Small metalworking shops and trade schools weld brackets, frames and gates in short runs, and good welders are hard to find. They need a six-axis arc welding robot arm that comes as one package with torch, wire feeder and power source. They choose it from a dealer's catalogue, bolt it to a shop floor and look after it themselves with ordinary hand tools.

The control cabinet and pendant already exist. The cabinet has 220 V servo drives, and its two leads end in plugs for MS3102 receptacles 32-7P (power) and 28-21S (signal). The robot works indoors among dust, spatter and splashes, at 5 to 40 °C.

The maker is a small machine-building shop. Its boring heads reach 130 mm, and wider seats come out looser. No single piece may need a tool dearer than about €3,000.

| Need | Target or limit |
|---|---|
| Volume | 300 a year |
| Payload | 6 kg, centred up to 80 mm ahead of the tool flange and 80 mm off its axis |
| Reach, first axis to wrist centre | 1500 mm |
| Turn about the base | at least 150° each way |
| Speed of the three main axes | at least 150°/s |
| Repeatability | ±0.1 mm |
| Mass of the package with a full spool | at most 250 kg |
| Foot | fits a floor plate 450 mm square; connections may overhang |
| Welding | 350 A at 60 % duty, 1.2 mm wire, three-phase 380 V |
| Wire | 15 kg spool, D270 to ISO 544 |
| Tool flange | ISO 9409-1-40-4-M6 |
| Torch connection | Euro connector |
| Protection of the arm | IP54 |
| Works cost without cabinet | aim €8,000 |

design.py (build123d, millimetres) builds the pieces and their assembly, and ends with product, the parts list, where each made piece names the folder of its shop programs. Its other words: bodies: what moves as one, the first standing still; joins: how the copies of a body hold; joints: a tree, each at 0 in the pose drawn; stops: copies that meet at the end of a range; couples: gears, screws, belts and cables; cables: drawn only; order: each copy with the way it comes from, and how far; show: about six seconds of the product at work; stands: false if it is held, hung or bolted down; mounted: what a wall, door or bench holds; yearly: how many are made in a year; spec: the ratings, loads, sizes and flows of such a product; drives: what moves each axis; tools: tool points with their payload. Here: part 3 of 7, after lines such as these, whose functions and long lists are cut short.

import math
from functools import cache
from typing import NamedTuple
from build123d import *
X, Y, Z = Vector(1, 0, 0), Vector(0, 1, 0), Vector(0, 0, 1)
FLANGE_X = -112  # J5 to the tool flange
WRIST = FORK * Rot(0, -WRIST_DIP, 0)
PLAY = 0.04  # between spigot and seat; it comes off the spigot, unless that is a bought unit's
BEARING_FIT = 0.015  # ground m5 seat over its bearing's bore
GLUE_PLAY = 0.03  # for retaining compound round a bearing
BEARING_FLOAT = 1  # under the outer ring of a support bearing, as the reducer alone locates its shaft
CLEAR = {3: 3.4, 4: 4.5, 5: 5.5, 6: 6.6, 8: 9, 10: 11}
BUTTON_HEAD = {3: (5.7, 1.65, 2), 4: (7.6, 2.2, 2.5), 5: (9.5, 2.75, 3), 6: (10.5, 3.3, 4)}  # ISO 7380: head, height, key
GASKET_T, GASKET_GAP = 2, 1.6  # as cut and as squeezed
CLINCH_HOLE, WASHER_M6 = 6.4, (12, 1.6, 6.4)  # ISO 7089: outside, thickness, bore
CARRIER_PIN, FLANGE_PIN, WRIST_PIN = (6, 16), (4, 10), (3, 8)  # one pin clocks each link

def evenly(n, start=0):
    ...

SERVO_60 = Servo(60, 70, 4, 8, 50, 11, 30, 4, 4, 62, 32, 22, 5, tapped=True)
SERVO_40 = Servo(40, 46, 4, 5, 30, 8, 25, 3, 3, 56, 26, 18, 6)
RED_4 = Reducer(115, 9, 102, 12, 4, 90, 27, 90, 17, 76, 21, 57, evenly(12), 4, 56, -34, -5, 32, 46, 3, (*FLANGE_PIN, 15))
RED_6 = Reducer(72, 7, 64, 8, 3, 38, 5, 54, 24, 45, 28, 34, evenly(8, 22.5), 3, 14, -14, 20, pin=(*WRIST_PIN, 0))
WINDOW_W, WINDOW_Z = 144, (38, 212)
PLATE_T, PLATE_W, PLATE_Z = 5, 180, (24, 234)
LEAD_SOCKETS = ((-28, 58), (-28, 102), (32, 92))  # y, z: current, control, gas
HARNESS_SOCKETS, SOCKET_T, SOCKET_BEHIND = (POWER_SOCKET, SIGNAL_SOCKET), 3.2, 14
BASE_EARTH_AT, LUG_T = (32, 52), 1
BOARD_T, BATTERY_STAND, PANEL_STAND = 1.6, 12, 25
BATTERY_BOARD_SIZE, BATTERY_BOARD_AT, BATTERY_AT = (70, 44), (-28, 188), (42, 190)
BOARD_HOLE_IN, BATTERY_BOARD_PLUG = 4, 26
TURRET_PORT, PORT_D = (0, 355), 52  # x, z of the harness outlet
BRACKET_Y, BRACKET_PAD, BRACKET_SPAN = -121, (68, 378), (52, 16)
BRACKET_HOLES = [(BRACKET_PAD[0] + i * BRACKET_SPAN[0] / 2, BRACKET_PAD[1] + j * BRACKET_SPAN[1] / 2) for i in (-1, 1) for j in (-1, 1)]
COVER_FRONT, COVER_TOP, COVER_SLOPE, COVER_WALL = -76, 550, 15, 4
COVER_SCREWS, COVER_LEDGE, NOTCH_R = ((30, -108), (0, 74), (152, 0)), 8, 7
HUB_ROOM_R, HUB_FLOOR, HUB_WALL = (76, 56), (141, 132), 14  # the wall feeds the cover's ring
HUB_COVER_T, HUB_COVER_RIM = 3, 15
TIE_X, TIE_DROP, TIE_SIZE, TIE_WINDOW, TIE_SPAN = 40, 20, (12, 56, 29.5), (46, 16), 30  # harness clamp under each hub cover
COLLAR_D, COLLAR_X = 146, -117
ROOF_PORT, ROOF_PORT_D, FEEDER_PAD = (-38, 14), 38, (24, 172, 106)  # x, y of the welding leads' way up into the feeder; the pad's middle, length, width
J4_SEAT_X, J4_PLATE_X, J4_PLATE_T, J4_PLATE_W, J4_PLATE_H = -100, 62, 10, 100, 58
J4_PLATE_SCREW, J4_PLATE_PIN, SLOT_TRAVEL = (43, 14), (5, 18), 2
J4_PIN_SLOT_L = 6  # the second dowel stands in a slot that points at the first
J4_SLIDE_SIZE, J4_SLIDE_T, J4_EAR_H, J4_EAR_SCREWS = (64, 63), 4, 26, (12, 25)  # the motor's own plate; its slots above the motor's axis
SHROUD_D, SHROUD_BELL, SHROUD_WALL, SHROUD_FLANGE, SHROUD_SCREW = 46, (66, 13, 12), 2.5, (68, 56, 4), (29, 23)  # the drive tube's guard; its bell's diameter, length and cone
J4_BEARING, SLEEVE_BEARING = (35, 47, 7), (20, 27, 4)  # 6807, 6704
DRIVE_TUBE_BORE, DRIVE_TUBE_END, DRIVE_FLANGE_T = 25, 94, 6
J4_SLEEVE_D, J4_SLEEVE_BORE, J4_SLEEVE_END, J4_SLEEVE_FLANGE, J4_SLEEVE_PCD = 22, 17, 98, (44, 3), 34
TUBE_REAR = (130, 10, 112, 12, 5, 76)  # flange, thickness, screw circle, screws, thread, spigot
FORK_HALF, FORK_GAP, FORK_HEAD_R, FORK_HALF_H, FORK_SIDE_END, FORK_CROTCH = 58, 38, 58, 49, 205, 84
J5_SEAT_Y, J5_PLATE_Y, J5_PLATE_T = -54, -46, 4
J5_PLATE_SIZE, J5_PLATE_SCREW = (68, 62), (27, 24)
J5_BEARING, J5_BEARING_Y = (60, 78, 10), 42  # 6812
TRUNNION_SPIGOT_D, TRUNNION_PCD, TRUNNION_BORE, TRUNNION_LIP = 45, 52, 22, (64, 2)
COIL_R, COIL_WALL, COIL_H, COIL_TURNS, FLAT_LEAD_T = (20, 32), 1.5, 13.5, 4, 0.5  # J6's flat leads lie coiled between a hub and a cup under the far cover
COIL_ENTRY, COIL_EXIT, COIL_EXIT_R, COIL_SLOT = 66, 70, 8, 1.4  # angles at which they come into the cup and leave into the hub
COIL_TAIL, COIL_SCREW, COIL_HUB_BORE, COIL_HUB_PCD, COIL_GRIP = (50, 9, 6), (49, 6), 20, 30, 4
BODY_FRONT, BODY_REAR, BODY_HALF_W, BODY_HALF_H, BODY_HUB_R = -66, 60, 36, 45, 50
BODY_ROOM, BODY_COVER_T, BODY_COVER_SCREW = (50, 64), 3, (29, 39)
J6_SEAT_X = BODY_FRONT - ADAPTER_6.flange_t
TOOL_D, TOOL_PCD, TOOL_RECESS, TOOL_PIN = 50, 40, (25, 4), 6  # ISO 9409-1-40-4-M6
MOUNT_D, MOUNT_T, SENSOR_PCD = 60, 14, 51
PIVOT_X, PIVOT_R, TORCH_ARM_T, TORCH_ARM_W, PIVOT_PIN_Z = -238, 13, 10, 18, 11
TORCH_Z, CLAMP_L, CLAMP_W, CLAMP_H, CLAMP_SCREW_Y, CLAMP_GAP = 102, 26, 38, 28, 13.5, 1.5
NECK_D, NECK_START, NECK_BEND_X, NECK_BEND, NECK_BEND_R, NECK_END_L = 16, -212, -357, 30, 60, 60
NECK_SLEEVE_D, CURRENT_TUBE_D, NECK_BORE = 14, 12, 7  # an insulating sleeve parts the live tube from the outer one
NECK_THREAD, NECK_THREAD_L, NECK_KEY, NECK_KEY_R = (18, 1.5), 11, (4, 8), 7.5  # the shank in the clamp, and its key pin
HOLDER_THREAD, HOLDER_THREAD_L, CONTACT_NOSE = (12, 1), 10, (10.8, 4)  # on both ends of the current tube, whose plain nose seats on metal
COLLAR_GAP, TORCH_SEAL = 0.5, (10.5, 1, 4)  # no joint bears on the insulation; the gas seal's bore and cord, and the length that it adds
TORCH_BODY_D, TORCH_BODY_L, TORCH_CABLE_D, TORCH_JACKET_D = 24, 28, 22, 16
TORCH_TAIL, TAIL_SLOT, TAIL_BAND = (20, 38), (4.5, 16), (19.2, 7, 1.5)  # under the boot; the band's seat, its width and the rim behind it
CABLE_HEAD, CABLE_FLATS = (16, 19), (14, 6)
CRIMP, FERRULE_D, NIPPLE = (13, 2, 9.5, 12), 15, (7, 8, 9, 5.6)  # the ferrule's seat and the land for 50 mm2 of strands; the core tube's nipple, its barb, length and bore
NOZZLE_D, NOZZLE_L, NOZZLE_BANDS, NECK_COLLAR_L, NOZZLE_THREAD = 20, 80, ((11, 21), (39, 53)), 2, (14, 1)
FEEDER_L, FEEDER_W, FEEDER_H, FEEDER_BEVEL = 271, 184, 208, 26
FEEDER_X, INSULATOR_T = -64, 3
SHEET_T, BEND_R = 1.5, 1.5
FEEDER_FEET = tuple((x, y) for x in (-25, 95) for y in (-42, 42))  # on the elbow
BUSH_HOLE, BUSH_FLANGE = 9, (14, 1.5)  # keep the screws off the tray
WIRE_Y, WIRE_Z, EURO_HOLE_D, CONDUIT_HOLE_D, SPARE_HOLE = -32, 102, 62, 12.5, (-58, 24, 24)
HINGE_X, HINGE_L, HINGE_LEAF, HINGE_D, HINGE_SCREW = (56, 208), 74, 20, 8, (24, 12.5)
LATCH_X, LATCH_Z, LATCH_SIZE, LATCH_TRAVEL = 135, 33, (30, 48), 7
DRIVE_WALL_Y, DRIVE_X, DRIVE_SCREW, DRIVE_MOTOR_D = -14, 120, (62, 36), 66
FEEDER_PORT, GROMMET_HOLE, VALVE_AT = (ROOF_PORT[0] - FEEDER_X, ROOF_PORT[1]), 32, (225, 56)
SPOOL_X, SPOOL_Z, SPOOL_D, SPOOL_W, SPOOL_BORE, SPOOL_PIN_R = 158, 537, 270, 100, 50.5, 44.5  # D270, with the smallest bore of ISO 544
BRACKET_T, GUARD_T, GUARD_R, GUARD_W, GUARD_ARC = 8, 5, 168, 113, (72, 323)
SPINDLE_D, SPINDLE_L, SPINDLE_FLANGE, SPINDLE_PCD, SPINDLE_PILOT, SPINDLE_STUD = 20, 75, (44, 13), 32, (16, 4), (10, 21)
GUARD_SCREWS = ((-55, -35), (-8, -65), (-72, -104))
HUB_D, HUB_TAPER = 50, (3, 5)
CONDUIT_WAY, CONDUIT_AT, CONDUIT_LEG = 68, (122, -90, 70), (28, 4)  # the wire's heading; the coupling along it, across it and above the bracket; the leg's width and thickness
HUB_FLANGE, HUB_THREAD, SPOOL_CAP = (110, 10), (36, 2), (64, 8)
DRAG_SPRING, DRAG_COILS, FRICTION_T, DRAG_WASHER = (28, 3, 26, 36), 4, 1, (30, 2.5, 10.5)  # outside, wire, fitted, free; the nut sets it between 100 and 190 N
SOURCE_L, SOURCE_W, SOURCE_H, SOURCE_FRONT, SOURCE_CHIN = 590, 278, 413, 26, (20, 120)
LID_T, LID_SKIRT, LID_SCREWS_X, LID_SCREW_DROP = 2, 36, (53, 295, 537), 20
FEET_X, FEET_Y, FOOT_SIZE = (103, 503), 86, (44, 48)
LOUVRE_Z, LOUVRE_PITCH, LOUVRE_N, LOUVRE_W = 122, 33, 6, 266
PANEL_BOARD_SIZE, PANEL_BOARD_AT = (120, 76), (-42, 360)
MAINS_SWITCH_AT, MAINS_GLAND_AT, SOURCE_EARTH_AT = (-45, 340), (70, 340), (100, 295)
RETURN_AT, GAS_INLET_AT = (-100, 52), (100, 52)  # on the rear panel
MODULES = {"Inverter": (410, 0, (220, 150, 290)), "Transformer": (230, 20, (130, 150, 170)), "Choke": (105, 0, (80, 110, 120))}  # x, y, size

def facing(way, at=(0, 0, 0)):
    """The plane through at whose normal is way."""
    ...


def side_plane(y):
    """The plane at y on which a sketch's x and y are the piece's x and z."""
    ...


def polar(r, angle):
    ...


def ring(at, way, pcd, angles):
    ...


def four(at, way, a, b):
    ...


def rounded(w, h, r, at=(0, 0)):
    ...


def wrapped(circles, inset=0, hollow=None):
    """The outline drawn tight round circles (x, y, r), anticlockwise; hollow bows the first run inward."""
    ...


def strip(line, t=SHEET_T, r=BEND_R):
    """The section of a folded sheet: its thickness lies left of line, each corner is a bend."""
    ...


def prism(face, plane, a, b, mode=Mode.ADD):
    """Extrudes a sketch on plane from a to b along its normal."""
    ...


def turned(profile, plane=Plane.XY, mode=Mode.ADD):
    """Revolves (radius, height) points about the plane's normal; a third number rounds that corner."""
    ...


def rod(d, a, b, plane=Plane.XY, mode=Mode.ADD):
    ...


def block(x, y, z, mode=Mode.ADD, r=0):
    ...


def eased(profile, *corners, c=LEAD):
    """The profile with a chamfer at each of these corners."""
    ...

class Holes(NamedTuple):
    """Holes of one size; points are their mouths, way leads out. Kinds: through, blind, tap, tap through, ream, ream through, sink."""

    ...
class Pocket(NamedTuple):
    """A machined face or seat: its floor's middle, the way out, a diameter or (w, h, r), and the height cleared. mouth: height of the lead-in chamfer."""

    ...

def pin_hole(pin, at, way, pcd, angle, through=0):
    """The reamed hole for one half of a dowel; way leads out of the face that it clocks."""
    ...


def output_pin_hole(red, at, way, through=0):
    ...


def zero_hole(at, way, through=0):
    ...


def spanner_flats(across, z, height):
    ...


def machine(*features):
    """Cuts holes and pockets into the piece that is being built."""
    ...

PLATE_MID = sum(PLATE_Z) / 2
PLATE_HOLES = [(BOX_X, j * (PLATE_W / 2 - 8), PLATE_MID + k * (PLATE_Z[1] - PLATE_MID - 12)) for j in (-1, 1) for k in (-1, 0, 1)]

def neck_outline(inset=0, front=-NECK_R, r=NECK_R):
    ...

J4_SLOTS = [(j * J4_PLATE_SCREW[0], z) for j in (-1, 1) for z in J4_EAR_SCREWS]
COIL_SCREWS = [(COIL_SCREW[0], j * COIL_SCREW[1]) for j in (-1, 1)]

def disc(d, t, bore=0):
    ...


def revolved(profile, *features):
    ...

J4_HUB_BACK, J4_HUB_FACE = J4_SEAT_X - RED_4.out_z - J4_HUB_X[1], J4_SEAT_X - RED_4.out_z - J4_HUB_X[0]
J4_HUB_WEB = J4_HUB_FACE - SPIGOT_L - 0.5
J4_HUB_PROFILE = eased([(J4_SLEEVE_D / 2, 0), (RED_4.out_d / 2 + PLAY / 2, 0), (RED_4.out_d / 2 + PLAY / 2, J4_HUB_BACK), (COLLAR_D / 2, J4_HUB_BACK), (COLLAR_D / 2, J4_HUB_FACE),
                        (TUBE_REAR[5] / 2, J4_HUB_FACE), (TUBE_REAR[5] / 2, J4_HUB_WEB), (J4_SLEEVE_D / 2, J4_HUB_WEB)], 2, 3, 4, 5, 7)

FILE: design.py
J4_HUB_HOLES = {"output screws": Holes(ring((0, 0, J4_HUB_WEB), Z, RED_4.out_pcd, RED_4.out_angles), Z, CLEAR[RED_4.out_screw], J4_HUB_WEB + 0.4),
                "tube threads": Holes(ring((0, 0, J4_HUB_FACE), Z, TUBE_REAR[2], evenly(TUBE_REAR[3], 15)), Z, TUBE_REAR[4], J4_HUB_FACE - J4_HUB_BACK, "tap through"),
                "sleeve threads": Holes(ring((0, 0, J4_HUB_WEB), Z, J4_SLEEVE_PCD, evenly(3)), Z, 3, J4_HUB_WEB, "tap through"),
                "output pin": output_pin_hole(RED_4, (0, 0, J4_HUB_WEB), Z, J4_HUB_WEB + 0.4),
                "tube pin": pin_hole(FLANGE_PIN, (0, 0, J4_HUB_FACE), Z, TUBE_REAR[2], 0)}
J4_ZERO_HOLE = zero_hole((COLLAR_D / 2, 0, (J4_HUB_BACK + J4_HUB_FACE) / 2), X)
# The J4 sleeve shields the wrist's leads from the drive tube: it is screwed to the hub, and its far end runs in a bearing.
# It is of steel, so that it grows with the tube when warm; z = 0 is its seat
J4_SLEEVE_X, SLEEVE_BEARING_X = J4_SEAT_X - RED_4.out_z - J4_HUB_WEB, DRIVE_TUBE_END - SLEEVE_BEARING[2]
J4_SLEEVE_PROFILE = eased([(J4_SLEEVE_BORE / 2, J4_SLEEVE_X - J4_SLEEVE_END), (SLEEVE_BEARING[0] / 2 - GLUE_PLAY / 2, J4_SLEEVE_X - J4_SLEEVE_END), (SLEEVE_BEARING[0] / 2 - GLUE_PLAY / 2, J4_SLEEVE_X - SLEEVE_BEARING_X),
                           (J4_SLEEVE_D / 2 - PLAY / 2, J4_SLEEVE_X - SLEEVE_BEARING_X), (J4_SLEEVE_D / 2 - PLAY / 2, 0), (J4_SLEEVE_FLANGE[0] / 2, 0), (J4_SLEEVE_FLANGE[0] / 2, J4_SLEEVE_FLANGE[1]),
                           (J4_SLEEVE_BORE / 2, J4_SLEEVE_FLANGE[1])], 1, 7, c=0.4)
J4_SLEEVE_HOLES = Holes([(p.X, p.Y, J4_SLEEVE_FLANGE[1]) for p in J4_HUB_HOLES["sleeve threads"].points], Z, CLEAR[3], J4_SLEEVE_FLANGE[1])
DRIVE_TUBE_X = J4_SEAT_X - RED_4.in_from
J4_BEARING_X = J4_PLATE_X + J4_PLATE_T - J4_BEARING[2]
J4_SEAT_D, J4_SEAT_Z, PULLEY_SEAT_D = J4_BEARING[0] + BEARING_FIT, J4_BEARING_X - DRIVE_TUBE_X, J4_BEARING[0] - 0.02
DRIVE_TUBE_PROFILE = eased([(DRIVE_TUBE_BORE / 2, -3), (RED_4.bore / 2 - PLAY / 2, -3), (RED_4.bore / 2 - PLAY / 2, 0), (RED_4.in_d / 2, 0), (RED_4.in_d / 2, DRIVE_FLANGE_T), (J4_BEARING[0] / 2 + 1, DRIVE_FLANGE_T),
                            (J4_BEARING[0] / 2 + 1, J4_SEAT_Z), (J4_SEAT_D / 2, J4_SEAT_Z), (J4_SEAT_D / 2, J4_SEAT_Z + J4_BEARING[2]), (PULLEY_SEAT_D / 2, J4_SEAT_Z + J4_BEARING[2] + 1),
                            (PULLEY_SEAT_D / 2, DRIVE_TUBE_END - DRIVE_TUBE_X), (SLEEVE_BEARING[1] / 2 + GLUE_PLAY / 2, DRIVE_TUBE_END - DRIVE_TUBE_X),
                            (SLEEVE_BEARING[1] / 2 + GLUE_PLAY / 2, SLEEVE_BEARING_X - DRIVE_TUBE_X), (DRIVE_TUBE_BORE / 2, SLEEVE_BEARING_X - DRIVE_TUBE_X)], 1, 10, 11)
DRIVE_TUBE_HOLES = Holes(ring((0, 0, 0), Z, RED_4.in_pcd, evenly(6)), -Z, CLEAR[RED_4.in_screw], DRIVE_FLANGE_T + 0.4)
J4_PLATE_PINS = ring((0, 0, J4_PLATE_T), Z, 2 * J4_PLATE_SCREW[0], evenly(2))
J4_SEAT_DEPTH = J4_BEARING[2] + BEARING_FLOAT

J4_PLATE_CUTS = {
    "bearing relief": Pocket((0, 0, -0.3), Z, J4_BEARING[1] - 4, J4_PLATE_T + 0.5),
    "bearing seat": Pocket((0, 0, J4_PLATE_T - J4_SEAT_DEPTH), Z, J4_BEARING[1] + GLUE_PLAY, J4_SEAT_DEPTH + 1, J4_SEAT_DEPTH),
    "screw holes": Holes(four((0, 0, J4_PLATE_T), Z, *J4_PLATE_SCREW), Z, CLEAR[5], J4_PLATE_T),
    "pin hole": Holes(J4_PLATE_PINS[:1], Z, J4_PLATE_PIN[0], J4_PLATE_T, "ream through"),
    "pin slot": Pocket((J4_PLATE_PINS[1].X, 0, -0.3), Z, (J4_PIN_SLOT_L, J4_PLATE_PIN[0], J4_PLATE_PIN[0] / 2), J4_PLATE_T + 0.5),
    "guard threads": Holes(four((0, 0, J4_PLATE_T), Z, *SHROUD_SCREW), Z, 4, J4_PLATE_T, "tap through"),
}


def make_j4_hub():
    return revolved(J4_HUB_PROFILE, *J4_HUB_HOLES.values(), J4_ZERO_HOLE)


def make_j4_sleeve():
    return revolved(J4_SLEEVE_PROFILE, J4_SLEEVE_HOLES)


def make_drive_tube():
    return revolved(DRIVE_TUBE_PROFILE, DRIVE_TUBE_HOLES)


@cache
def j4_plate_blank():
    with BuildPart() as plate:
        with BuildSketch():
            RectangleRounded(J4_PLATE_W, J4_PLATE_H, 8)
        extrude(amount=J4_PLATE_T)
    return plate.part


def make_j4_bearing_plate():
    with BuildPart() as plate:
        add(j4_plate_blank())
        machine(*J4_PLATE_CUTS.values())
    return plate.part


def make_j4_motor_plate():
    """It comes out through the rear opening with motor and pulley, under the drive tube."""
    with BuildPart() as plate:
        with BuildSketch() as outline:
            RectangleRounded(*J4_SLIDE_SIZE, 7)
            add(rounded(J4_PLATE_W, J4_EAR_H, 6, (0, (J4_SLIDE_SIZE[1] - J4_EAR_H) / 2)))
            fillet(outline.vertices().sort_by_distance((0, 0))[:2], 3)
            Circle(SERVO_60.pilot_d / 2 + 0.15, mode=Mode.SUBTRACT)
            with PolarLocations(SERVO_60.pcd / 2, 4, 45):
                Circle(CLEAR[SERVO_60.screw] / 2, mode=Mode.SUBTRACT)
            with Locations(*J4_SLOTS):  # the plate slides here to tighten the belt
                SlotOverall(CLEAR[4] + SLOT_TRAVEL, CLEAR[4], rotation=90, mode=Mode.SUBTRACT)
        extrude(amount=J4_SLIDE_T)
    return plate.part


SHROUD_L = J4_PLATE_X - J4_SEAT_X - RED_4.pilot_l - 1
SHROUD_HOLES = Holes(four((0, 0, SHROUD_FLANGE[2]), Z, *SHROUD_SCREW), Z, CLEAR[4], SHROUD_FLANGE[2])


def shroud_profile(inset):
    r, bell, start = SHROUD_D / 2 - inset, SHROUD_BELL[0] / 2 - inset, SHROUD_L - SHROUD_BELL[1] + inset / 3
    return [(0, 0), (r, 0), (r, start - SHROUD_BELL[2]), (bell, start), (bell, SHROUD_L), (0, SHROUD_L)]


def make_drive_guard():
    """Stands on the bearing plate and keeps the leads off the drive tube; its bell covers the tube's flange, up to 1 from the reducer"""
    with BuildPart() as guard:
        prism(rounded(*SHROUD_FLANGE[:2], 5), Plane.XY, 0, SHROUD_FLANGE[2])
        turned(shroud_profile(0))
        fillet(guard.edges(Select.NEW).filter_by_position(Axis.Z, 1, SHROUD_FLANGE[2] + 1), 3)
        turned(shroud_profile(SHROUD_WALL), mode=Mode.SUBTRACT)
        machine(SHROUD_HOLES)
    return guard.part


# ---------------------------------------------------------------- wrist
J5_PLATE_HOLES = Holes(ring((0, 0, 0), -Z, SERVO_40.pcd, evenly(4, 45)), -Z, SERVO_40.screw, J5_PLATE_T, "tap through")
TRUNNION_D, TRUNNION_L = J5_BEARING[0] + BEARING_FIT, J5_BEARING_Y + J5_BEARING[2] - BODY_HALF_W
TRUNNION_PROFILE = eased([(TRUNNION_BORE / 2, -4), (TRUNNION_SPIGOT_D / 2 - PLAY / 2, -4), (TRUNNION_SPIGOT_D / 2 - PLAY / 2, 0), (TRUNNION_D / 2, 0), (TRUNNION_D / 2, TRUNNION_L),
                          (TRUNNION_LIP[0] / 2, TRUNNION_L), (TRUNNION_LIP[0] / 2, TRUNNION_L + TRUNNION_LIP[1]), (TRUNNION_BORE / 2, TRUNNION_L + TRUNNION_LIP[1])], 0, 1, 3, 7)
TRUNNION_HOLES = Holes(ring((0, 0, TRUNNION_L + TRUNNION_LIP[1]), Z, TRUNNION_PCD, evenly(6)), Z, CLEAR[3], TRUNNION_L + TRUNNION_LIP[1] + 0.4)
TRUNNION_THREADS = Holes(ring((0, 0, TRUNNION_L + TRUNNION_LIP[1]), Z, COIL_HUB_PCD, evenly(2)), Z, 3, 7, "tap")
TOOL_T = J6_SEAT_X - RED_6.out_z - FLANGE_X  # z = 0 is the J6 output face
TOOL_PROFILE = eased([(0, 0), (RED_6.out_d / 2 + PLAY / 2, 0), (RED_6.out_d / 2 + PLAY / 2, -3), (TOOL_D / 2, -3), (TOOL_D / 2, TOOL_T), (TOOL_RECESS[0] / 2, TOOL_T), (TOOL_RECESS[0] / 2, TOOL_T - TOOL_RECESS[1]), (0, TOOL_T - TOOL_RECESS[1])], 2, 4, 5)
TOOL_BOLTS = ring((0, 0, TOOL_T), Z, RED_6.out_pcd, RED_6.out_angles)
TOOL_SINK = 4
TOOL_HOLES = {"screw sinks": Holes(TOOL_BOLTS, Z, 6, TOOL_SINK, "sink"), "output screws": Holes(TOOL_BOLTS, Z, CLEAR[3], TOOL_T + 0.4),
              "tool threads": Holes(ring((0, 0, TOOL_T), Z, TOOL_PCD, evenly(4, 45)), Z, 6, 8, "tap"), "pin hole": Holes(ring((0, 0, TOOL_T), Z, TOOL_PCD, (90,)), Z, TOOL_PIN, 7, "ream")}
TOOL_JIG_HOLES = (output_pin_hole(RED_6, (0, 0, 0), -Z), zero_hole((-TOOL_D / 2, 0, TOOL_T / 2), -X))
MOUNT_PROFILE = eased([(0, -3), (TOOL_RECESS[0] / 2 - PLAY / 2, -3), (TOOL_RECESS[0] / 2 - PLAY / 2, 0), (MOUNT_D / 2, 0), (MOUNT_D / 2, MOUNT_T), (10, MOUNT_T), (10, MOUNT_T - 3), (0, MOUNT_T - 3)], 1, 3, 4, 5)
MOUNT_BOLTS, MOUNT_SINK = ring((0, 0, MOUNT_T), Z, TOOL_PCD, evenly(4, 45)), 8
MOUNT_HOLES = {"screw sinks": Holes(MOUNT_BOLTS, Z, WASHER_M6[0] + 1, MOUNT_SINK, "sink"), "flange screws": Holes(MOUNT_BOLTS, Z, CLEAR[6], MOUNT_T + 0.4),
               "sensor threads": Holes(ring((0, 0, MOUNT_T), Z, SENSOR_PCD, (15, 165, 255, 285)), Z, 4, 10, "tap"),
               "pin hole": Holes([(0, TOOL_PCD / 2, MOUNT_T)], Z, TOOL_PIN, MOUNT_T, "ream through")}


@cache
def j5_plate_blank():
    with BuildPart() as plate:
        with BuildSketch():
            RectangleRounded(*J5_PLATE_SIZE, 7)
            Circle(SERVO_40.pilot_d / 2 + 0.15, mode=Mode.SUBTRACT)
            with GridLocations(2 * J5_PLATE_SCREW[0], 2 * J5_PLATE_SCREW[1], 2, 2):  # the plate slides here to tighten the belt
                SlotOverall(CLEAR[4] + SLOT_TRAVEL + 1, CLEAR[4], mode=Mode.SUBTRACT)
        extrude(amount=J5_PLATE_T)
    return plate.part


def make_j5_motor_plate():
    with BuildPart() as plate:
        add(j5_plate_blank())
        machine(J5_PLATE_HOLES)
    return plate.part


def make_trunnion():
    return revolved(TRUNNION_PROFILE, TRUNNION_HOLES, TRUNNION_THREADS)


COIL_HUB_DROP, COIL_RUN = FORK_HALF - BODY_HALF_W - TRUNNION_L - TRUNNION_LIP[1], (COIL_R[0] + FLAT_LEAD_T, COIL_R[1] - FLAT_LEAD_T)  # the leads' middle on hub and cup


def sunk_screws(points, top):
    return Holes([(x, y, top) for x, y in points], Z, 6.5, top - COIL_GRIP, "sink"), Holes([(x, y, top) for x, y in points], Z, CLEAR[3], top)


def make_coil_cup():
    """Lies on the fork's far face; a slot guides the flat leads to its wall"""
    x, y, r = COIL_TAIL
    with BuildPart() as cup:
        prism(wrapped([(0, 0, COIL_R[1] + COIL_WALL), (x, -y, r), (x, y, r)]), Plane.XY, 0, COIL_H)
        rod(2 * COIL_R[1], COIL_WALL, COIL_H, mode=Mode.SUBTRACT)
        rod(2 * COIL_R[0] + 0.8, 0, COIL_WALL, mode=Mode.SUBTRACT)
        with BuildSketch(Plane.XY.offset(COIL_WALL).rotated((0, 0, COIL_ENTRY))):
            with Locations((COIL_R[1] - 0.1, 0)):
                Rectangle(COIL_SLOT, x + 2 * r, align=(Align.MAX, Align.MAX))
                Rectangle(3 * COIL_SLOT, COIL_R[1] / 2, align=(Align.MAX, Align.MAX))
        extrude(amount=COIL_H, mode=Mode.SUBTRACT)
        machine(*sunk_screws(COIL_SCREWS, COIL_H))
    return cup.part


def make_coil_hub():
    """Turns with the trunnion; the flat leads are wedged in its curved slot, and go on through its bore"""
    top, centre = COIL_HUB_DROP + COIL_H, COIL_RUN[0] - COIL_EXIT_R
    with BuildPart() as hub:
        add(disc(2 * COIL_R[0], top, COIL_HUB_BORE))
        with BuildSketch(Plane.XY.offset(COIL_HUB_DROP + COIL_WALL).rotated((0, 0, COIL_EXIT))):
            SlotArc(Edge.make_circle(COIL_EXIT_R, Plane((centre, 0, 0)), 0, 150), COIL_SLOT)
            with Locations(polar(COIL_R[0], 15)):  # blunts the slot's mouth
                Circle(2)
        extrude(amount=top, mode=Mode.SUBTRACT)
        machine(*sunk_screws([(p.X, p.Y) for p in TRUNNION_THREADS.points], top))
    return hub.part


def make_tool_flange():
    return revolved(TOOL_PROFILE, *TOOL_HOLES.values(), *TOOL_JIG_HOLES)


def make_torch_mount():
    """The insulating flange between wrist and torch: no screw or pin touches both, and the sunk heads stay 3 from the sensor."""
    return revolved(MOUNT_PROFILE, *MOUNT_HOLES.values())


def make_wrist_cover():
    with BuildPart() as cover:
        with BuildSketch():
            RectangleRounded(2 * BODY_HALF_W - 2, 2 * BODY_HALF_H - 2, 4)
            with GridLocations(2 * BODY_COVER_SCREW[0], 2 * BODY_COVER_SCREW[1], 2, 2):
                Circle(CLEAR[3] / 2, mode=Mode.SUBTRACT)
        extrude(amount=BODY_COVER_T)
    return cover.part


def hub_cover(k):
    with BuildPart() as cover:
        with BuildSketch():
            Circle(HUB_ROOM_R[k] + HUB_COVER_RIM)
            Circle(PORT_D / 2, mode=Mode.SUBTRACT)
            with PolarLocations(HUB_ROOM_R[k] + HUB_COVER_RIM / 2, 6, 30):
                Circle(CLEAR[4] / 2, mode=Mode.SUBTRACT)
            with Locations(((TIE_X, -TIE_X)[k], 0)):
                with GridLocations(1, TIE_SPAN, 1, 2):
                    Circle(CLEAR[4] / 2, mode=Mode.SUBTRACT)
        extrude(amount=HUB_COVER_T)
    return cover.part


def make_shoulder_hub_cover():
    return hub_cover(0)


def make_elbow_hub_cover():
    return hub_cover(1)


# ---------------------------------------------------------------- torch; the arm's origin is its pivot, the neck lies along x
CLAMP_Z, CLAMP_EAR = TORCH_Z - CLAMP_H / 2, (CLAMP_H - CLAMP_GAP) / 2
TORCH_ARM_CUTS = {
    "near side": Pocket((0, -TORCH_ARM_T, CLAMP_Z / 2 - 11), -Y, (CLAMP_L + 16, CLAMP_Z + 22, 6.5), CLAMP_W / 2 - TORCH_ARM_T),
    "far side": Pocket((0, 0, CLAMP_Z / 2 - 11), Y, (CLAMP_L + 16, CLAMP_Z + 22, 6.5), CLAMP_W / 2),
    "pivot hole": Holes([(0, -TORCH_ARM_T, 0)], -Y, CLEAR[8], TORCH_ARM_T),
    "pin hole": Holes([(0, -TORCH_ARM_T, PIVOT_PIN_Z)], -Y, 4, TORCH_ARM_T, "ream through"),
    "neck bore": Holes([(CLAMP_L / 2, 0, TORCH_Z)], X, NECK_THREAD[0], CLAMP_L, "ream through"),
    "key hole": Holes([(0, -CLAMP_W / 2, TORCH_Z)], -Y, NECK_KEY[0], CLAMP_W / 2 - NECK_KEY_R, "ream through"),
    "screw thread": Holes([(0, CLAMP_SCREW_Y, CLAMP_Z + CLAMP_H)], Z, 5, CLAMP_H, "tap through"),
    "screw hole": Holes([(0, CLAMP_SCREW_Y, CLAMP_Z + CLAMP_H)], Z, CLEAR[5], CLAMP_EAR),
}
NECK_TANGENT = NECK_BEND_R * math.tan(math.radians(NECK_BEND / 2))
NECK_RUN = NECK_START - NECK_BEND_X - NECK_TANGENT
NECK = WRIST * Pos(NECK_START, 0, TORCH_Z) * Rot(0, 0, 180)
NECK_END = NECK * Pos(NECK_RUN + NECK_TANGENT, 0, 0) * Rot(0, NECK_BEND, 0) * facing(X, (NECK_END_L, 0, 0)).location
NECK_KEY_X = NECK_START - PIVOT_X
# The cable end screws onto the current tube until the tube's nose seats, and passes current and gas. The torch body covers it, and holds the cable's jacket,
# so that neither bending nor twist reaches the joint. Both lie along z, toward the cable.
TORCH_BODY_X, TORCH_BODY_END, TORCH_BODY_BORE = NECK_KEY_X - CLAMP_L / 2 - 0.5, TORCH_BODY_L + TORCH_TAIL[1], NECK_THREAD[0] - NECK_THREAD[1]
TORCH_BODY, TORCH_BODY_THREAD_L = NECK * facing(-X, (TORCH_BODY_X, 0, 0)).location, TORCH_BODY_X + 2.5
BAND_Z = (TORCH_BODY_END - TAIL_BAND[2] - TAIL_BAND[1], TORCH_BODY_END - TAIL_BAND[2])
TORCH_BODY_PROFILE = eased([(NECK_THREAD[0] / 2, 0), (TORCH_BODY_D / 2, 0), (TORCH_BODY_D / 2, TORCH_BODY_L), (TORCH_TAIL[0] / 2, TORCH_BODY_L), (TORCH_TAIL[0] / 2, BAND_Z[0]), (TAIL_BAND[0] / 2, BAND_Z[0]),
                            (TAIL_BAND[0] / 2, BAND_Z[1]), (TORCH_TAIL[0] / 2, BAND_Z[1]), (TORCH_TAIL[0] / 2, TORCH_BODY_END), (TORCH_BODY_BORE / 2, TORCH_BODY_END),
                            (TORCH_BODY_BORE / 2, TORCH_BODY_THREAD_L), (NECK_THREAD[0] / 2, TORCH_BODY_THREAD_L)], 1, 2, 8, 9)
TAIL_SLOTS = [Pocket((0, 0, TORCH_BODY_END - TAIL_SLOT[1]), Z, (*(TORCH_TAIL[0] + 8, TAIL_SLOT[0])[::j], TAIL_SLOT[0] / 2), TAIL_SLOT[1]) for j in (1, -1)]
TORCH_BODY_LOCK = Holes([(-TORCH_BODY_D / 2, 0, TORCH_BODY_X / 2)], -X, 4, (TORCH_BODY_D - TORCH_BODY_BORE) / 2, "tap through")  # its set screw is a key in the neck, locked clear of the keyway's floor
NECK_TAIL = facing(-X, (-NECK_COLLAR_L, 0, 0))
HOLDER_ROOM, CORE_R = HOLDER_THREAD_L + 2.5, (HOLDER_THREAD[0] - HOLDER_THREAD[1]) / 2  # the tube's nose ends on this floor
CABLE_END, CABLE_ROOM, CABLE_THREAD_Z = NECK * NECK_TAIL.location, HOLDER_ROOM + TORCH_SEAL[2], (TORCH_SEAL[2], TORCH_SEAL[2] + HOLDER_THREAD_L)
NIPPLE_Z, SEAL_BORE = CABLE_HEAD[1] + CRIMP[1] + CRIMP[3], CURRENT_TUBE_D + 0.1
CABLE_END_L, BARB_Z = NIPPLE_Z + NIPPLE[2], NIPPLE_Z + 4
CABLE_END_PROFILE = eased([(SEAL_BORE / 2, COLLAR_GAP), (CABLE_HEAD[0] / 2, COLLAR_GAP), (CABLE_HEAD[0] / 2, CABLE_HEAD[1]), (CRIMP[0] / 2, CABLE_HEAD[1]), (CRIMP[0] / 2, NIPPLE_Z - CRIMP[3]),
                           (CRIMP[2] / 2, NIPPLE_Z - CRIMP[3]), (CRIMP[2] / 2, NIPPLE_Z), (NIPPLE[0] / 2, NIPPLE_Z), (NIPPLE[0] / 2, BARB_Z), (NIPPLE[1] / 2, BARB_Z), (NIPPLE[0] / 2, CABLE_END_L),
                           (NIPPLE[3] / 2, CABLE_END_L), (NIPPLE[3] / 2, CABLE_ROOM), (CORE_R, CABLE_ROOM), (CORE_R, CABLE_THREAD_Z[1]), (HOLDER_THREAD[0] / 2, CABLE_THREAD_Z[1]),
                           (HOLDER_THREAD[0] / 2, CABLE_THREAD_Z[0]), (SEAL_BORE / 2, CABLE_THREAD_Z[0])], 0, 1)
CABLE_END_FLATS = spanner_flats(CABLE_FLATS[0], CABLE_HEAD[1] - CABLE_FLATS[1], CABLE_FLATS[1] + 0.5)
SEAL_GROOVE = (TORCH_SEAL[2] / 2 - 0.4, TORCH_SEAL[2] / 2 + 1)
HOLDER = NECK_END * Pos(0, 0, NECK_COLLAR_L)
HOLDER_D, HOLDER_THREAD_Z, HOLDER_L, HOLDER_NOSE_D, HOLDER_BORE, TIP_THREAD_L = 15, (18, 28), 46, 11, 5, 9
GAS_BORE, GAS_BORE_END, HOLDER_RELIEF = 6.5, HOLDER_THREAD_Z[1] + 7, (12, 3)  # the gas passes round the liner
HOLDER_PROFILE = [(HOLDER_THREAD[0] / 2, COLLAR_GAP), (HOLDER_D / 2, COLLAR_GAP), (HOLDER_D / 2, HOLDER_THREAD_Z[0] - HOLDER_RELIEF[1]), (HOLDER_RELIEF[0] / 2, HOLDER_THREAD_Z[0] - HOLDER_RELIEF[1]),
                  (HOLDER_RELIEF[0] / 2, HOLDER_THREAD_Z[0]), (NOZZLE_THREAD[0] / 2, HOLDER_THREAD_Z[0]),
                  (NOZZLE_THREAD[0] / 2, HOLDER_THREAD_Z[1] - 1), (NOZZLE_THREAD[0] / 2 - 1, HOLDER_THREAD_Z[1]), (HOLDER_NOSE_D / 2, HOLDER_THREAD_Z[1]), (HOLDER_NOSE_D / 2, HOLDER_L), (3, HOLDER_L),
                  (3, HOLDER_L - TIP_THREAD_L - 1), (HOLDER_BORE / 2, HOLDER_L - TIP_THREAD_L - 1), (HOLDER_BORE / 2, GAS_BORE_END), (GAS_BORE / 2, GAS_BORE_END), (GAS_BORE / 2, HOLDER_ROOM),
                  (CORE_R, HOLDER_ROOM), (CORE_R, HOLDER_THREAD_L), (HOLDER_THREAD[0] / 2, HOLDER_THREAD_L)]
HOLDER_FLATS = spanner_flats(9, HOLDER_L - 8, 8.5)
GAS_HOLES = [Holes([(*polar(HOLDER_NOSE_D / 2, a), HOLDER_THREAD_Z[1] + 5)], way, 2, HOLDER_NOSE_D + 0.5) for a, way in ((0, X), (90, Y))]


def torch_arm_outline():
    with BuildSketch() as sketch:
        Circle(PIVOT_R)
        Rectangle(TORCH_ARM_W, TORCH_Z, align=(Align.CENTER, Align.MIN))
        Polygon(*[(i * w / 2, z) for i in (1, -1) for w, z in ((TORCH_ARM_W, CLAMP_Z - 6), (CLAMP_L, CLAMP_Z), (CLAMP_L, CLAMP_Z + CLAMP_H))[::i]], align=None)
        fillet([v for v in sketch.vertices() if abs(abs(v.X) - TORCH_ARM_W / 2) < 0.01], 8)
    return sketch.face()


def make_torch_arm():
    with BuildPart() as arm:
        prism(torch_arm_outline(), side_plane(0), -CLAMP_W / 2, CLAMP_W / 2)
        machine(*TORCH_ARM_CUTS.values())
        block((-CLAMP_L, CLAMP_L), (0, CLAMP_W), (TORCH_Z - CLAMP_GAP / 2, TORCH_Z + CLAMP_GAP / 2), Mode.SUBTRACT)  # slit
    return arm.part


NECK_TIP = Plane(NECK.inverse() * NECK_END)


def neck_tube(d, bore):
    with BuildPart(mode=Mode.PRIVATE) as tube:
        with BuildLine():
            run = Line((0, 0, 0), (NECK_RUN, 0, 0))
            bend = TangentArc(run @ 1, NECK_TIP.origin - NECK_TIP.z_dir * (NECK_END_L - NECK_TANGENT), tangent=X)
            Line(bend @ 1, NECK_TIP.origin)
        with BuildSketch(Plane.YZ):
            Circle(d / 2)
            Circle(bore / 2, mode=Mode.SUBTRACT)
        sweep()
    return tube.part


def make_torch_neck():
    """The swan neck's dead outer tube; one keyway ends on the clamp's pin, the other takes the torch body's set screw."""
    r, shank, key = NECK_THREAD[0] / 2, NECK_KEY_X + CLAMP_L / 2, NECK_KEY[0] + 0.02
    with BuildPart() as neck:
        add(neck_tube(NECK_D, NECK_SLEEVE_D))
        turned(eased([(NECK_D / 2 - 0.5, 0), (r, 0), (r, shank), (NECK_D / 2 - 0.5, shank)], 1, 2), facing(X))
        prism(rounded(2 * NECK_KEY_X + key, key, key / 2), side_plane(NECK_KEY_R), -r, 0, Mode.SUBTRACT)
        prism(rounded(TORCH_BODY_X + key + 4, key, key / 2), side_plane(-NECK_KEY_R), 0, r, Mode.SUBTRACT)
    return neck.part


def make_neck_insulation():
    r = CURRENT_TUBE_D / 2
    with BuildPart() as sleeve:
        add(neck_tube(NECK_SLEEVE_D, CURRENT_TUBE_D))
        turned([(r, -NECK_COLLAR_L), (NECK_KEY_R, -NECK_COLLAR_L), (NECK_KEY_R, 0), (r, 0)], facing(X))
        turned([(r, 0), (NOZZLE_D / 2, 0), (NOZZLE_D / 2, NECK_COLLAR_L), (r, NECK_COLLAR_L)], NECK_TIP)  # keeps the nozzle off the outer tube
    return sleeve.part


def tube_end(floor):
    """An end of the current tube, from the outer tube's end to the floor that its nose seats on."""
    r, bore, nose, step = CURRENT_TUBE_D / 2, NECK_BORE / 2, CONTACT_NOSE[0] / 2, floor - CONTACT_NOSE[1]
    return [(bore, -NECK_COLLAR_L), (r, -NECK_COLLAR_L), (r, step - 0.6), (nose, step), (nose, floor), (bore, floor)]


def make_current_tube():
    (a, b), r = SEAL_GROOVE, TORCH_SEAL[0] / 2
    with BuildPart() as tube:
        add(neck_tube(CURRENT_TUBE_D, NECK_BORE))
        turned(tube_end(HOLDER_ROOM), NECK_TIP.offset(NECK_COLLAR_L))
        turned(tube_end(CABLE_ROOM), NECK_TAIL)
        turned([(r, a), (r + 2, a), (r + 2, b), (r, b)], NECK_TAIL, Mode.SUBTRACT)  # groove of the gas seal
    return tube.part


def make_cable_end():
    """The core tube is pushed over its barb; a ferrule crimps the strands onto its land, and the tube onto the nipple"""
    return revolved(CABLE_END_PROFILE, *CABLE_END_FLATS)


def make_torch_body():
    return revolved(TORCH_BODY_PROFILE, *TAIL_SLOTS, TORCH_BODY_LOCK)


def make_tip_holder():
    return revolved(HOLDER_PROFILE, *GAS_HOLES, *HOLDER_FLATS)


# ---------------------------------------------------------------- connector plate and gaskets; on the plate x runs across, y up from its middle, z outward
def board_holes(size, at=(0, 0)):
    return [(at[0] + i * (size[0] / 2 - BOARD_HOLE_IN), at[1] + j * (size[1] / 2 - BOARD_HOLE_IN)) for i in (-1, 1) for j in (-1, 1)]


PANEL_THREAD, PANEL_HOLE, STANDOFF_D, BATTERY_SPAN = (20, 1.5), 20.5, 4.2, 24
PLATE_TAPS = {**{name: Holes(four((s.at[0], s.at[1] - PLATE_MID, PLATE_T), Z, s.span / 2, s.span / 2), Z, s.screw, PLATE_T, "tap through") for name, s in zip(("power", "signal"), HARNESS_SOCKETS)},
              "battery": Holes([(BATTERY_AT[0], BATTERY_AT[1] - PLATE_MID + i * BATTERY_SPAN / 2, 0) for i in (-1, 1)], -Z, 3, PLATE_T, "tap through"),
              "earth": Holes([(BASE_EARTH_AT[0], BASE_EARTH_AT[1] - PLATE_MID, 0)], -Z, 5, PLATE_T, "tap through"),
              "standoffs": Holes([(y, z - PLATE_MID, PLATE_T) for y, z in board_holes(BATTERY_BOARD_SIZE, BATTERY_BOARD_AT)], Z, STANDOFF_D, PLATE_T)}


def plate_sketch():
    with BuildSketch() as sketch:
        RectangleRounded(PLATE_W, PLATE_Z[1] - PLATE_Z[0], 6)
        with Locations(*[(y, z - PLATE_MID) for _, y, z in PLATE_HOLES]):
            Circle(CLEAR[5] / 2, mode=Mode.SUBTRACT)
    return sketch.sketch


@cache
def connector_plate_blank():
    with BuildPart() as plate:
        with BuildSketch():
            add(plate_sketch())
            with Locations(*[(y, z - PLATE_MID) for y, z in LEAD_SOCKETS]):
                Circle(PANEL_HOLE / 2, mode=Mode.SUBTRACT)
            for s in HARNESS_SOCKETS:
                with Locations((s.at[0], s.at[1] - PLATE_MID)):
                    Circle(s.barrel_d / 2 + 0.35, mode=Mode.SUBTRACT)
        extrude(amount=PLATE_T)
    return plate.part


def make_connector_plate():
    with BuildPart() as plate:
        add(connector_plate_blank())
        machine(*PLATE_TAPS.values())
    return plate.part


def make_plate_gasket():
    with BuildPart() as gasket:
        with BuildSketch():
            add(plate_sketch())
            with Locations((0, sum(WINDOW_Z) / 2 - PLATE_MID)):
                RectangleRounded(WINDOW_W + 2, WINDOW_Z[1] - WINDOW_Z[0] + 2, 8, mode=Mode.SUBTRACT)
        extrude(amount=GASKET_T)
    return gasket.part


def make_cover_gasket():
    with BuildPart() as gasket:
        with BuildSketch():
            add(neck_outline(0.5, COVER_FRONT + 1))
            add(neck_outline(8, COVER_FRONT + 1), mode=Mode.SUBTRACT)
            with Locations(*COVER_SCREWS):
                Circle(8.5)
                Circle(CLEAR[5] / 2, mode=Mode.SUBTRACT)
        extrude(amount=GASKET_T)
    return gasket.part


def board(size):
    with BuildPart() as laminate:
        with BuildSketch():
            Rectangle(*size)
            with Locations(*board_holes(size)):
                Circle(1.6, mode=Mode.SUBTRACT)
        extrude(amount=BOARD_T)
    return laminate.part


def make_battery_board():
    return board(BATTERY_BOARD_SIZE)


def make_panel_board():
    return board(PANEL_BOARD_SIZE)


# ---------------------------------------------------------------- wire feeder; x = 0 is its front wall, z = 0 its underside
FEEDER_HALF, DOOR_GAP, BOLT_Y, BOLT_SIZE = FEEDER_W / 2, 0.5, 8.5, (10, 4)
FEEDER_SCREWS = [(x - FEEDER_X, y, 0) for x, y in FEEDER_FEET]
VALVE_SCREWS = [(VALVE_AT[0] + i * 12, VALVE_AT[1], 0) for i in (-1, 1)]
DRIVE_WALL_T, DRIVE_WALL_H = 3, 160
DRIVE_HOLES = Holes(four((DRIVE_X, DRIVE_WALL_Y, WIRE_Z), -Y, *DRIVE_SCREW), -Y, CLINCH_HOLE, DRIVE_WALL_T + 1)

def make_feeder_tray():
    far, near, top = FEEDER_HALF - SHEET_T, FEEDER_HALF - SHEET_T - DOOR_GAP, FEEDER_H - SHEET_T
    bevel = FEEDER_BEVEL - SHEET_T * (2 - math.sqrt(2))
    with BuildSketch(Plane.YZ) as end:
        Polygon((-near, -1), (far, -1), (far, top - bevel), (far - bevel, top), (bevel - near, top), (-near, top - bevel), align=None)
        fillet(end.vertices().filter_by_position(Axis.Y, 10, FEEDER_H), BEND_R)
    with BuildPart() as tray:
        prism(strip([(0, top + 1), (0, 0), (FEEDER_L, 0), (FEEDER_L, top + 1)]), side_plane(0), -FEEDER_HALF, FEEDER_HALF)
        extrude(end.sketch, FEEDER_L, mode=Mode.INTERSECT)
        machine(Holes([(0, WIRE_Y, WIRE_Z)], -X, EURO_HOLE_D, 2), Holes([(0, *SPARE_HOLE[:2])], -X, SPARE_HOLE[2], 2), Holes([(FEEDER_L, WIRE_Y, WIRE_Z)], X, CONDUIT_HOLE_D, 2))
        machine(Holes(FEEDER_SCREWS, -Z, BUSH_HOLE, 2), Holes(VALVE_SCREWS, -Z, CLEAR[4], 2), Holes([(*FEEDER_PORT, 0)], -Z, GROMMET_HOLE, 2))
        prism(rounded(BOLT_SIZE[0] + 2, BOLT_SIZE[1] + 0.8, 0.8, (LATCH_X, BOLT_Y - FEEDER_HALF)), Plane.XY, -1, 2, Mode.SUBTRACT)
    return tray.part


def hinge_holes(j):
    return Holes([(x + i * HINGE_SCREW[0], j * HINGE_SCREW[1], FEEDER_H) for x in HINGE_X for i in (-1, 1)], Z, CLINCH_HOLE, 2)


def feeder_side(j):
    line = [(j * FEEDER_HALF, 0), (j * FEEDER_HALF, FEEDER_H - FEEDER_BEVEL), (j * (FEEDER_HALF - FEEDER_BEVEL), FEEDER_H), (j * DOOR_GAP, FEEDER_H)]
    return strip(line[::j])


def make_feeder_back():
    with BuildPart() as back:
        prism(feeder_side(1), Plane.YZ, 0, FEEDER_L)
        machine(hinge_holes(1))
        machine(Holes([(x, y, FEEDER_H) for x, y, _ in FEEDER_SCREWS if y > 0], Z, 12, 2))  # a driver's way to the floor screws
    return back.part


def make_feeder_door():
    with BuildPart() as door:
        prism(feeder_side(-1), Plane.YZ, 0, FEEDER_L)
        prism(rounded(LATCH_SIZE[0] + 0.3, LATCH_SIZE[1] + 0.3, 0, (LATCH_X, LATCH_Z)), side_plane(-FEEDER_HALF), -3, 1, Mode.SUBTRACT)
        machine(hinge_holes(-1))
    return door.part


def make_drive_bracket():
    with BuildPart() as bracket:
        prism(strip([(DRIVE_WALL_Y, DRIVE_WALL_H), (DRIVE_WALL_Y, SHEET_T), (DRIVE_WALL_Y + 38, SHEET_T)], DRIVE_WALL_T, DRIVE_WALL_T), Plane.YZ, DRIVE_X - 75, DRIVE_X + 75)
        machine(Holes([(DRIVE_X, DRIVE_WALL_Y, WIRE_Z)], -Y, DRIVE_MOTOR_D + 2, DRIVE_WALL_T + 1), DRIVE_HOLES)
    return bracket.part


def make_insulator():
    with BuildPart() as plate:
        with BuildSketch():
            add(rounded(*FEEDER_PAD[1:], 10, (FEEDER_PAD[0], 0)))
            with Locations(ROOF_PORT):
                Circle(ROOF_PORT_D / 2, mode=Mode.SUBTRACT)
            with Locations(*FEEDER_FEET):
                Circle(BUSH_HOLE / 2, mode=Mode.SUBTRACT)
        extrude(amount=INSULATOR_T)
    return plate.part


# ---------------------------------------------------------------- spool holder; z runs toward the near side from the bracket's back
SPOOL = facing(-Y, (SPOOL_X, BRACKET_Y, SPOOL_Z)).location
GUARD_Z, SPINDLE_END = BRACKET_T + GUARD_T, SPINDLE_FLANGE[1] + SPINDLE_L  # the spindle stands on the steel bracket, through a hole in the guard
STUD_Z, STUD_RELIEF_D = (SPINDLE_END + 3, SPINDLE_END + SPINDLE_STUD[1]), 7.7
SPINDLE_PROFILE = eased([(0, -SPINDLE_PILOT[1]), (SPINDLE_PILOT[0] / 2 - PLAY / 2, -SPINDLE_PILOT[1]), (SPINDLE_PILOT[0] / 2 - PLAY / 2, 0), (SPINDLE_FLANGE[0] / 2, 0), (SPINDLE_FLANGE[0] / 2, SPINDLE_FLANGE[1]),
                         (SPINDLE_D / 2, SPINDLE_FLANGE[1]), (SPINDLE_D / 2, SPINDLE_END), (STUD_RELIEF_D / 2, SPINDLE_END), (STUD_RELIEF_D / 2, STUD_Z[0]), (SPINDLE_STUD[0] / 2, STUD_Z[0]),
                         (SPINDLE_STUD[0] / 2, STUD_Z[1] - 1), (SPINDLE_STUD[0] / 2 - 1, STUD_Z[1]), (0, STUD_Z[1])], 1, 3, 6)
SPINDLE_THREADS = Holes(ring((0, 0, 0), -Z, SPINDLE_PCD, evenly(3, 90)), -Z, 5, SPINDLE_FLANGE[1], "tap through")
HUB_Z, DRAG_TRAVEL = GUARD_Z + 2, 5  # the washer stands this far off the journal's end
HUB_SHOULDER, SPRING_Z = BRACKET_T + SPINDLE_FLANGE[1] + FRICTION_T - HUB_Z, BRACKET_T + SPINDLE_END + DRAG_TRAVEL - DRAG_SPRING[2]
HUB_END, HUB_THREAD_L = HUB_FLANGE[1] + SPOOL_W + 0.2, 16
HUB_PROFILE = eased([(SPINDLE_FLANGE[0] / 2 + 1, 0), (HUB_FLANGE[0] / 2, 0), (HUB_FLANGE[0] / 2, HUB_FLANGE[1]), (HUB_D / 2, HUB_FLANGE[1]), (HUB_D / 2, HUB_END - HUB_TAPER[1]), (HUB_D / 2 - HUB_TAPER[0], HUB_END),
                     (HUB_THREAD[0] / 2, HUB_END), (HUB_THREAD[0] / 2, HUB_END - HUB_THREAD_L), (HUB_THREAD[0] / 2 - 1, HUB_END - HUB_THREAD_L), (HUB_THREAD[0] / 2 - 1, SPRING_Z - HUB_Z),
                     (SPINDLE_D / 2 + 0.1, SPRING_Z - HUB_Z), (SPINDLE_D / 2 + 0.1, HUB_SHOULDER), (SPINDLE_FLANGE[0] / 2 + 1, HUB_SHOULDER)], 11)
HUB_PIN = Holes([(0, SPOOL_PIN_R, HUB_FLANGE[1])], Z, 7.97, HUB_FLANGE[1], "ream through")  # tight on its 8 mm grooved pin
CAP_THREAD_Z, CAP_RECESS = (-13, -4), (24, 10)  # clears the drag nut
SPOOL_CAP_PROFILE = [(0, CAP_THREAD_Z[0] + CAP_RECESS[1]), (CAP_RECESS[0] / 2, CAP_THREAD_Z[0] + CAP_RECESS[1]), (CAP_RECESS[0] / 2, CAP_THREAD_Z[0]),
                     (HUB_THREAD[0] / 2 - 1.5, CAP_THREAD_Z[0]), (HUB_THREAD[0] / 2, CAP_THREAD_Z[0] + 1.5), (HUB_THREAD[0] / 2, CAP_THREAD_Z[1]), (HUB_THREAD[0] / 2 - 1.5, CAP_THREAD_Z[1]), (HUB_THREAD[0] / 2 - 1.5, 0),
                     (SPOOL_CAP[0] / 2, 0), (SPOOL_CAP[0] / 2, SPOOL_CAP[1] - 1.5), (SPOOL_CAP[0] / 2 - 1.5, SPOOL_CAP[1]), (0, SPOOL_CAP[1])]

GUARD_THREADS = Holes([(*p, BRACKET_T) for p in GUARD_SCREWS], Z, 4, BRACKET_T, "tap through")
BRACKET_BORES = [Holes([(x - SPOOL_X, z - SPOOL_Z, 0) for x, z in BRACKET_HOLES], -Z, CLEAR[6], BRACKET_T), Holes(SPINDLE_THREADS.points, -Z, CLEAR[5], BRACKET_T),
                 Holes([(0, 0, BRACKET_T)], Z, SPINDLE_PILOT[0], BRACKET_T, "ream through"), GUARD_THREADS]
CONDUIT_BRACKET = Rot(0, 0, CONDUIT_WAY)  # its x is the wire's heading


@cache
def spool_bracket_blank():
    with BuildPart() as bracket:
        with BuildSketch():
            add(wrapped([(x - SPOOL_X, z - SPOOL_Z, r) for x, z, r in ((38, 366, 6), (98, 366, 6), (SPOOL_X, SPOOL_Z, 45), (40, 430, 8))]))
        extrude(amount=BRACKET_T)
    return bracket.part


def make_spool_bracket():
    with BuildPart() as bracket:
        add(spool_bracket_blank())
        machine(*BRACKET_BORES)
    return bracket.part


def make_guard_disc():
    with BuildPart() as guard:
        with BuildSketch():
            Circle(GUARD_R)
            Circle(SPINDLE_FLANGE[0] / 2 + 0.5, mode=Mode.SUBTRACT)
            with Locations(*GUARD_SCREWS):
                Circle(CLEAR[5] / 2, mode=Mode.SUBTRACT)
            with Locations((BRACKET_HOLES[-1][0] - SPOOL_X, BRACKET_HOLES[-1][1] - SPOOL_Z)):  # clears a screw of the bracket
                Circle(BUTTON_HEAD[6][0] / 2 + 1.25, mode=Mode.SUBTRACT)
            add(CONDUIT_BRACKET * rounded(CONDUIT_LEG[1] + 4, 2 * CONDUIT_LEG[0] + 4, 2, (CONDUIT_AT[0] - CONDUIT_LEG[1] / 2, CONDUIT_AT[1] - CONDUIT_LEG[0] / 2)), mode=Mode.SUBTRACT)  # for the conduit's leg
        extrude(amount=GUARD_T)
    return guard.part


def make_conduit_bracket():
    """Lies behind the spool bracket, under the spindle's screws; its leg holds the conduit's lower coupling"""
    (x, y, z), (width, t) = CONDUIT_AT, CONDUIT_LEG
    with BuildSketch() as outline:
        add(wrapped([(0, 0, SPINDLE_FLANGE[0] / 2 + 4), (x - 30, y, width / 2)]))
        add(rounded(31, width, 0, (x - 14.5, y)))
    with BuildPart() as bracket:
        prism(strip([(-40, -t), (x, -t), (x, z + width / 2)], t, t), side_plane(0), -40, width - y)
        prism(outline.face(), Plane.XY, -t, z + width, Mode.INTERSECT)
        machine(Holes([(CONDUIT_BRACKET.inverse() * Pos(p)).position for p in SPINDLE_THREADS.points], Z, CLEAR[5], t), Holes([CONDUIT_AT], X, CONDUIT_HOLE_D, t))
    return bracket.part


def make_guard_band():
    with BuildPart() as band:
        with BuildSketch(Plane.XZ.rotated((0, 0, GUARD_ARC[0]))):
            with Locations((GUARD_R - GUARD_T, 0)):
                Rectangle(GUARD_T, GUARD_W, align=(Align.MIN, Align.MIN))
        revolve(axis=Axis.Z, revolution_arc=GUARD_ARC[1] - GUARD_ARC[0])
    return band.part


def make_spindle():
    return revolved(SPINDLE_PROFILE, SPINDLE_THREADS)


def make_spool_hub():
    return revolved(HUB_PROFILE, HUB_PIN)


def make_spool_cap():
    return revolved(SPOOL_CAP_PROFILE)


def make_friction_washer():
    return disc(SPINDLE_FLANGE[0], FRICTION_T, SPINDLE_D + 0.6)


def make_drag_spring():
    return disc(DRAG_SPRING[0], DRAG_SPRING[2], DRAG_SPRING[0] - 2 * DRAG_SPRING[1])


# ---------------------------------------------------------------- power source; x = 0 is the front of its sides, z = 0 their underside
SIDE_Y, SOURCE_REAR = SOURCE_W / 2 - SHEET_T, SOURCE_L - SOURCE_FRONT
LID_Y, LID_TOP = SIDE_Y + LID_T, SOURCE_H - SHEET_T + LID_T
REAR_FITTINGS = (MAINS_SWITCH_AT, MAINS_GLAND_AT, RETURN_AT, GAS_INLET_AT)
FEET = [(x, j * FEET_Y, 0) for x in FEET_X for j in (-1, 1)]
MODULE_SCREWS = {name: four((x, y, SHEET_T), Z, size[0] / 2 - 15, 40) for name, (x, y, size) in MODULES.items()}
LOUVRES_Z = [LOUVRE_Z + k * LOUVRE_PITCH for k in range(LOUVRE_N)]
LOUVRE_LINE = [(-22.5, -2), (-22.5, 9), (0, 24), (0, 35)]
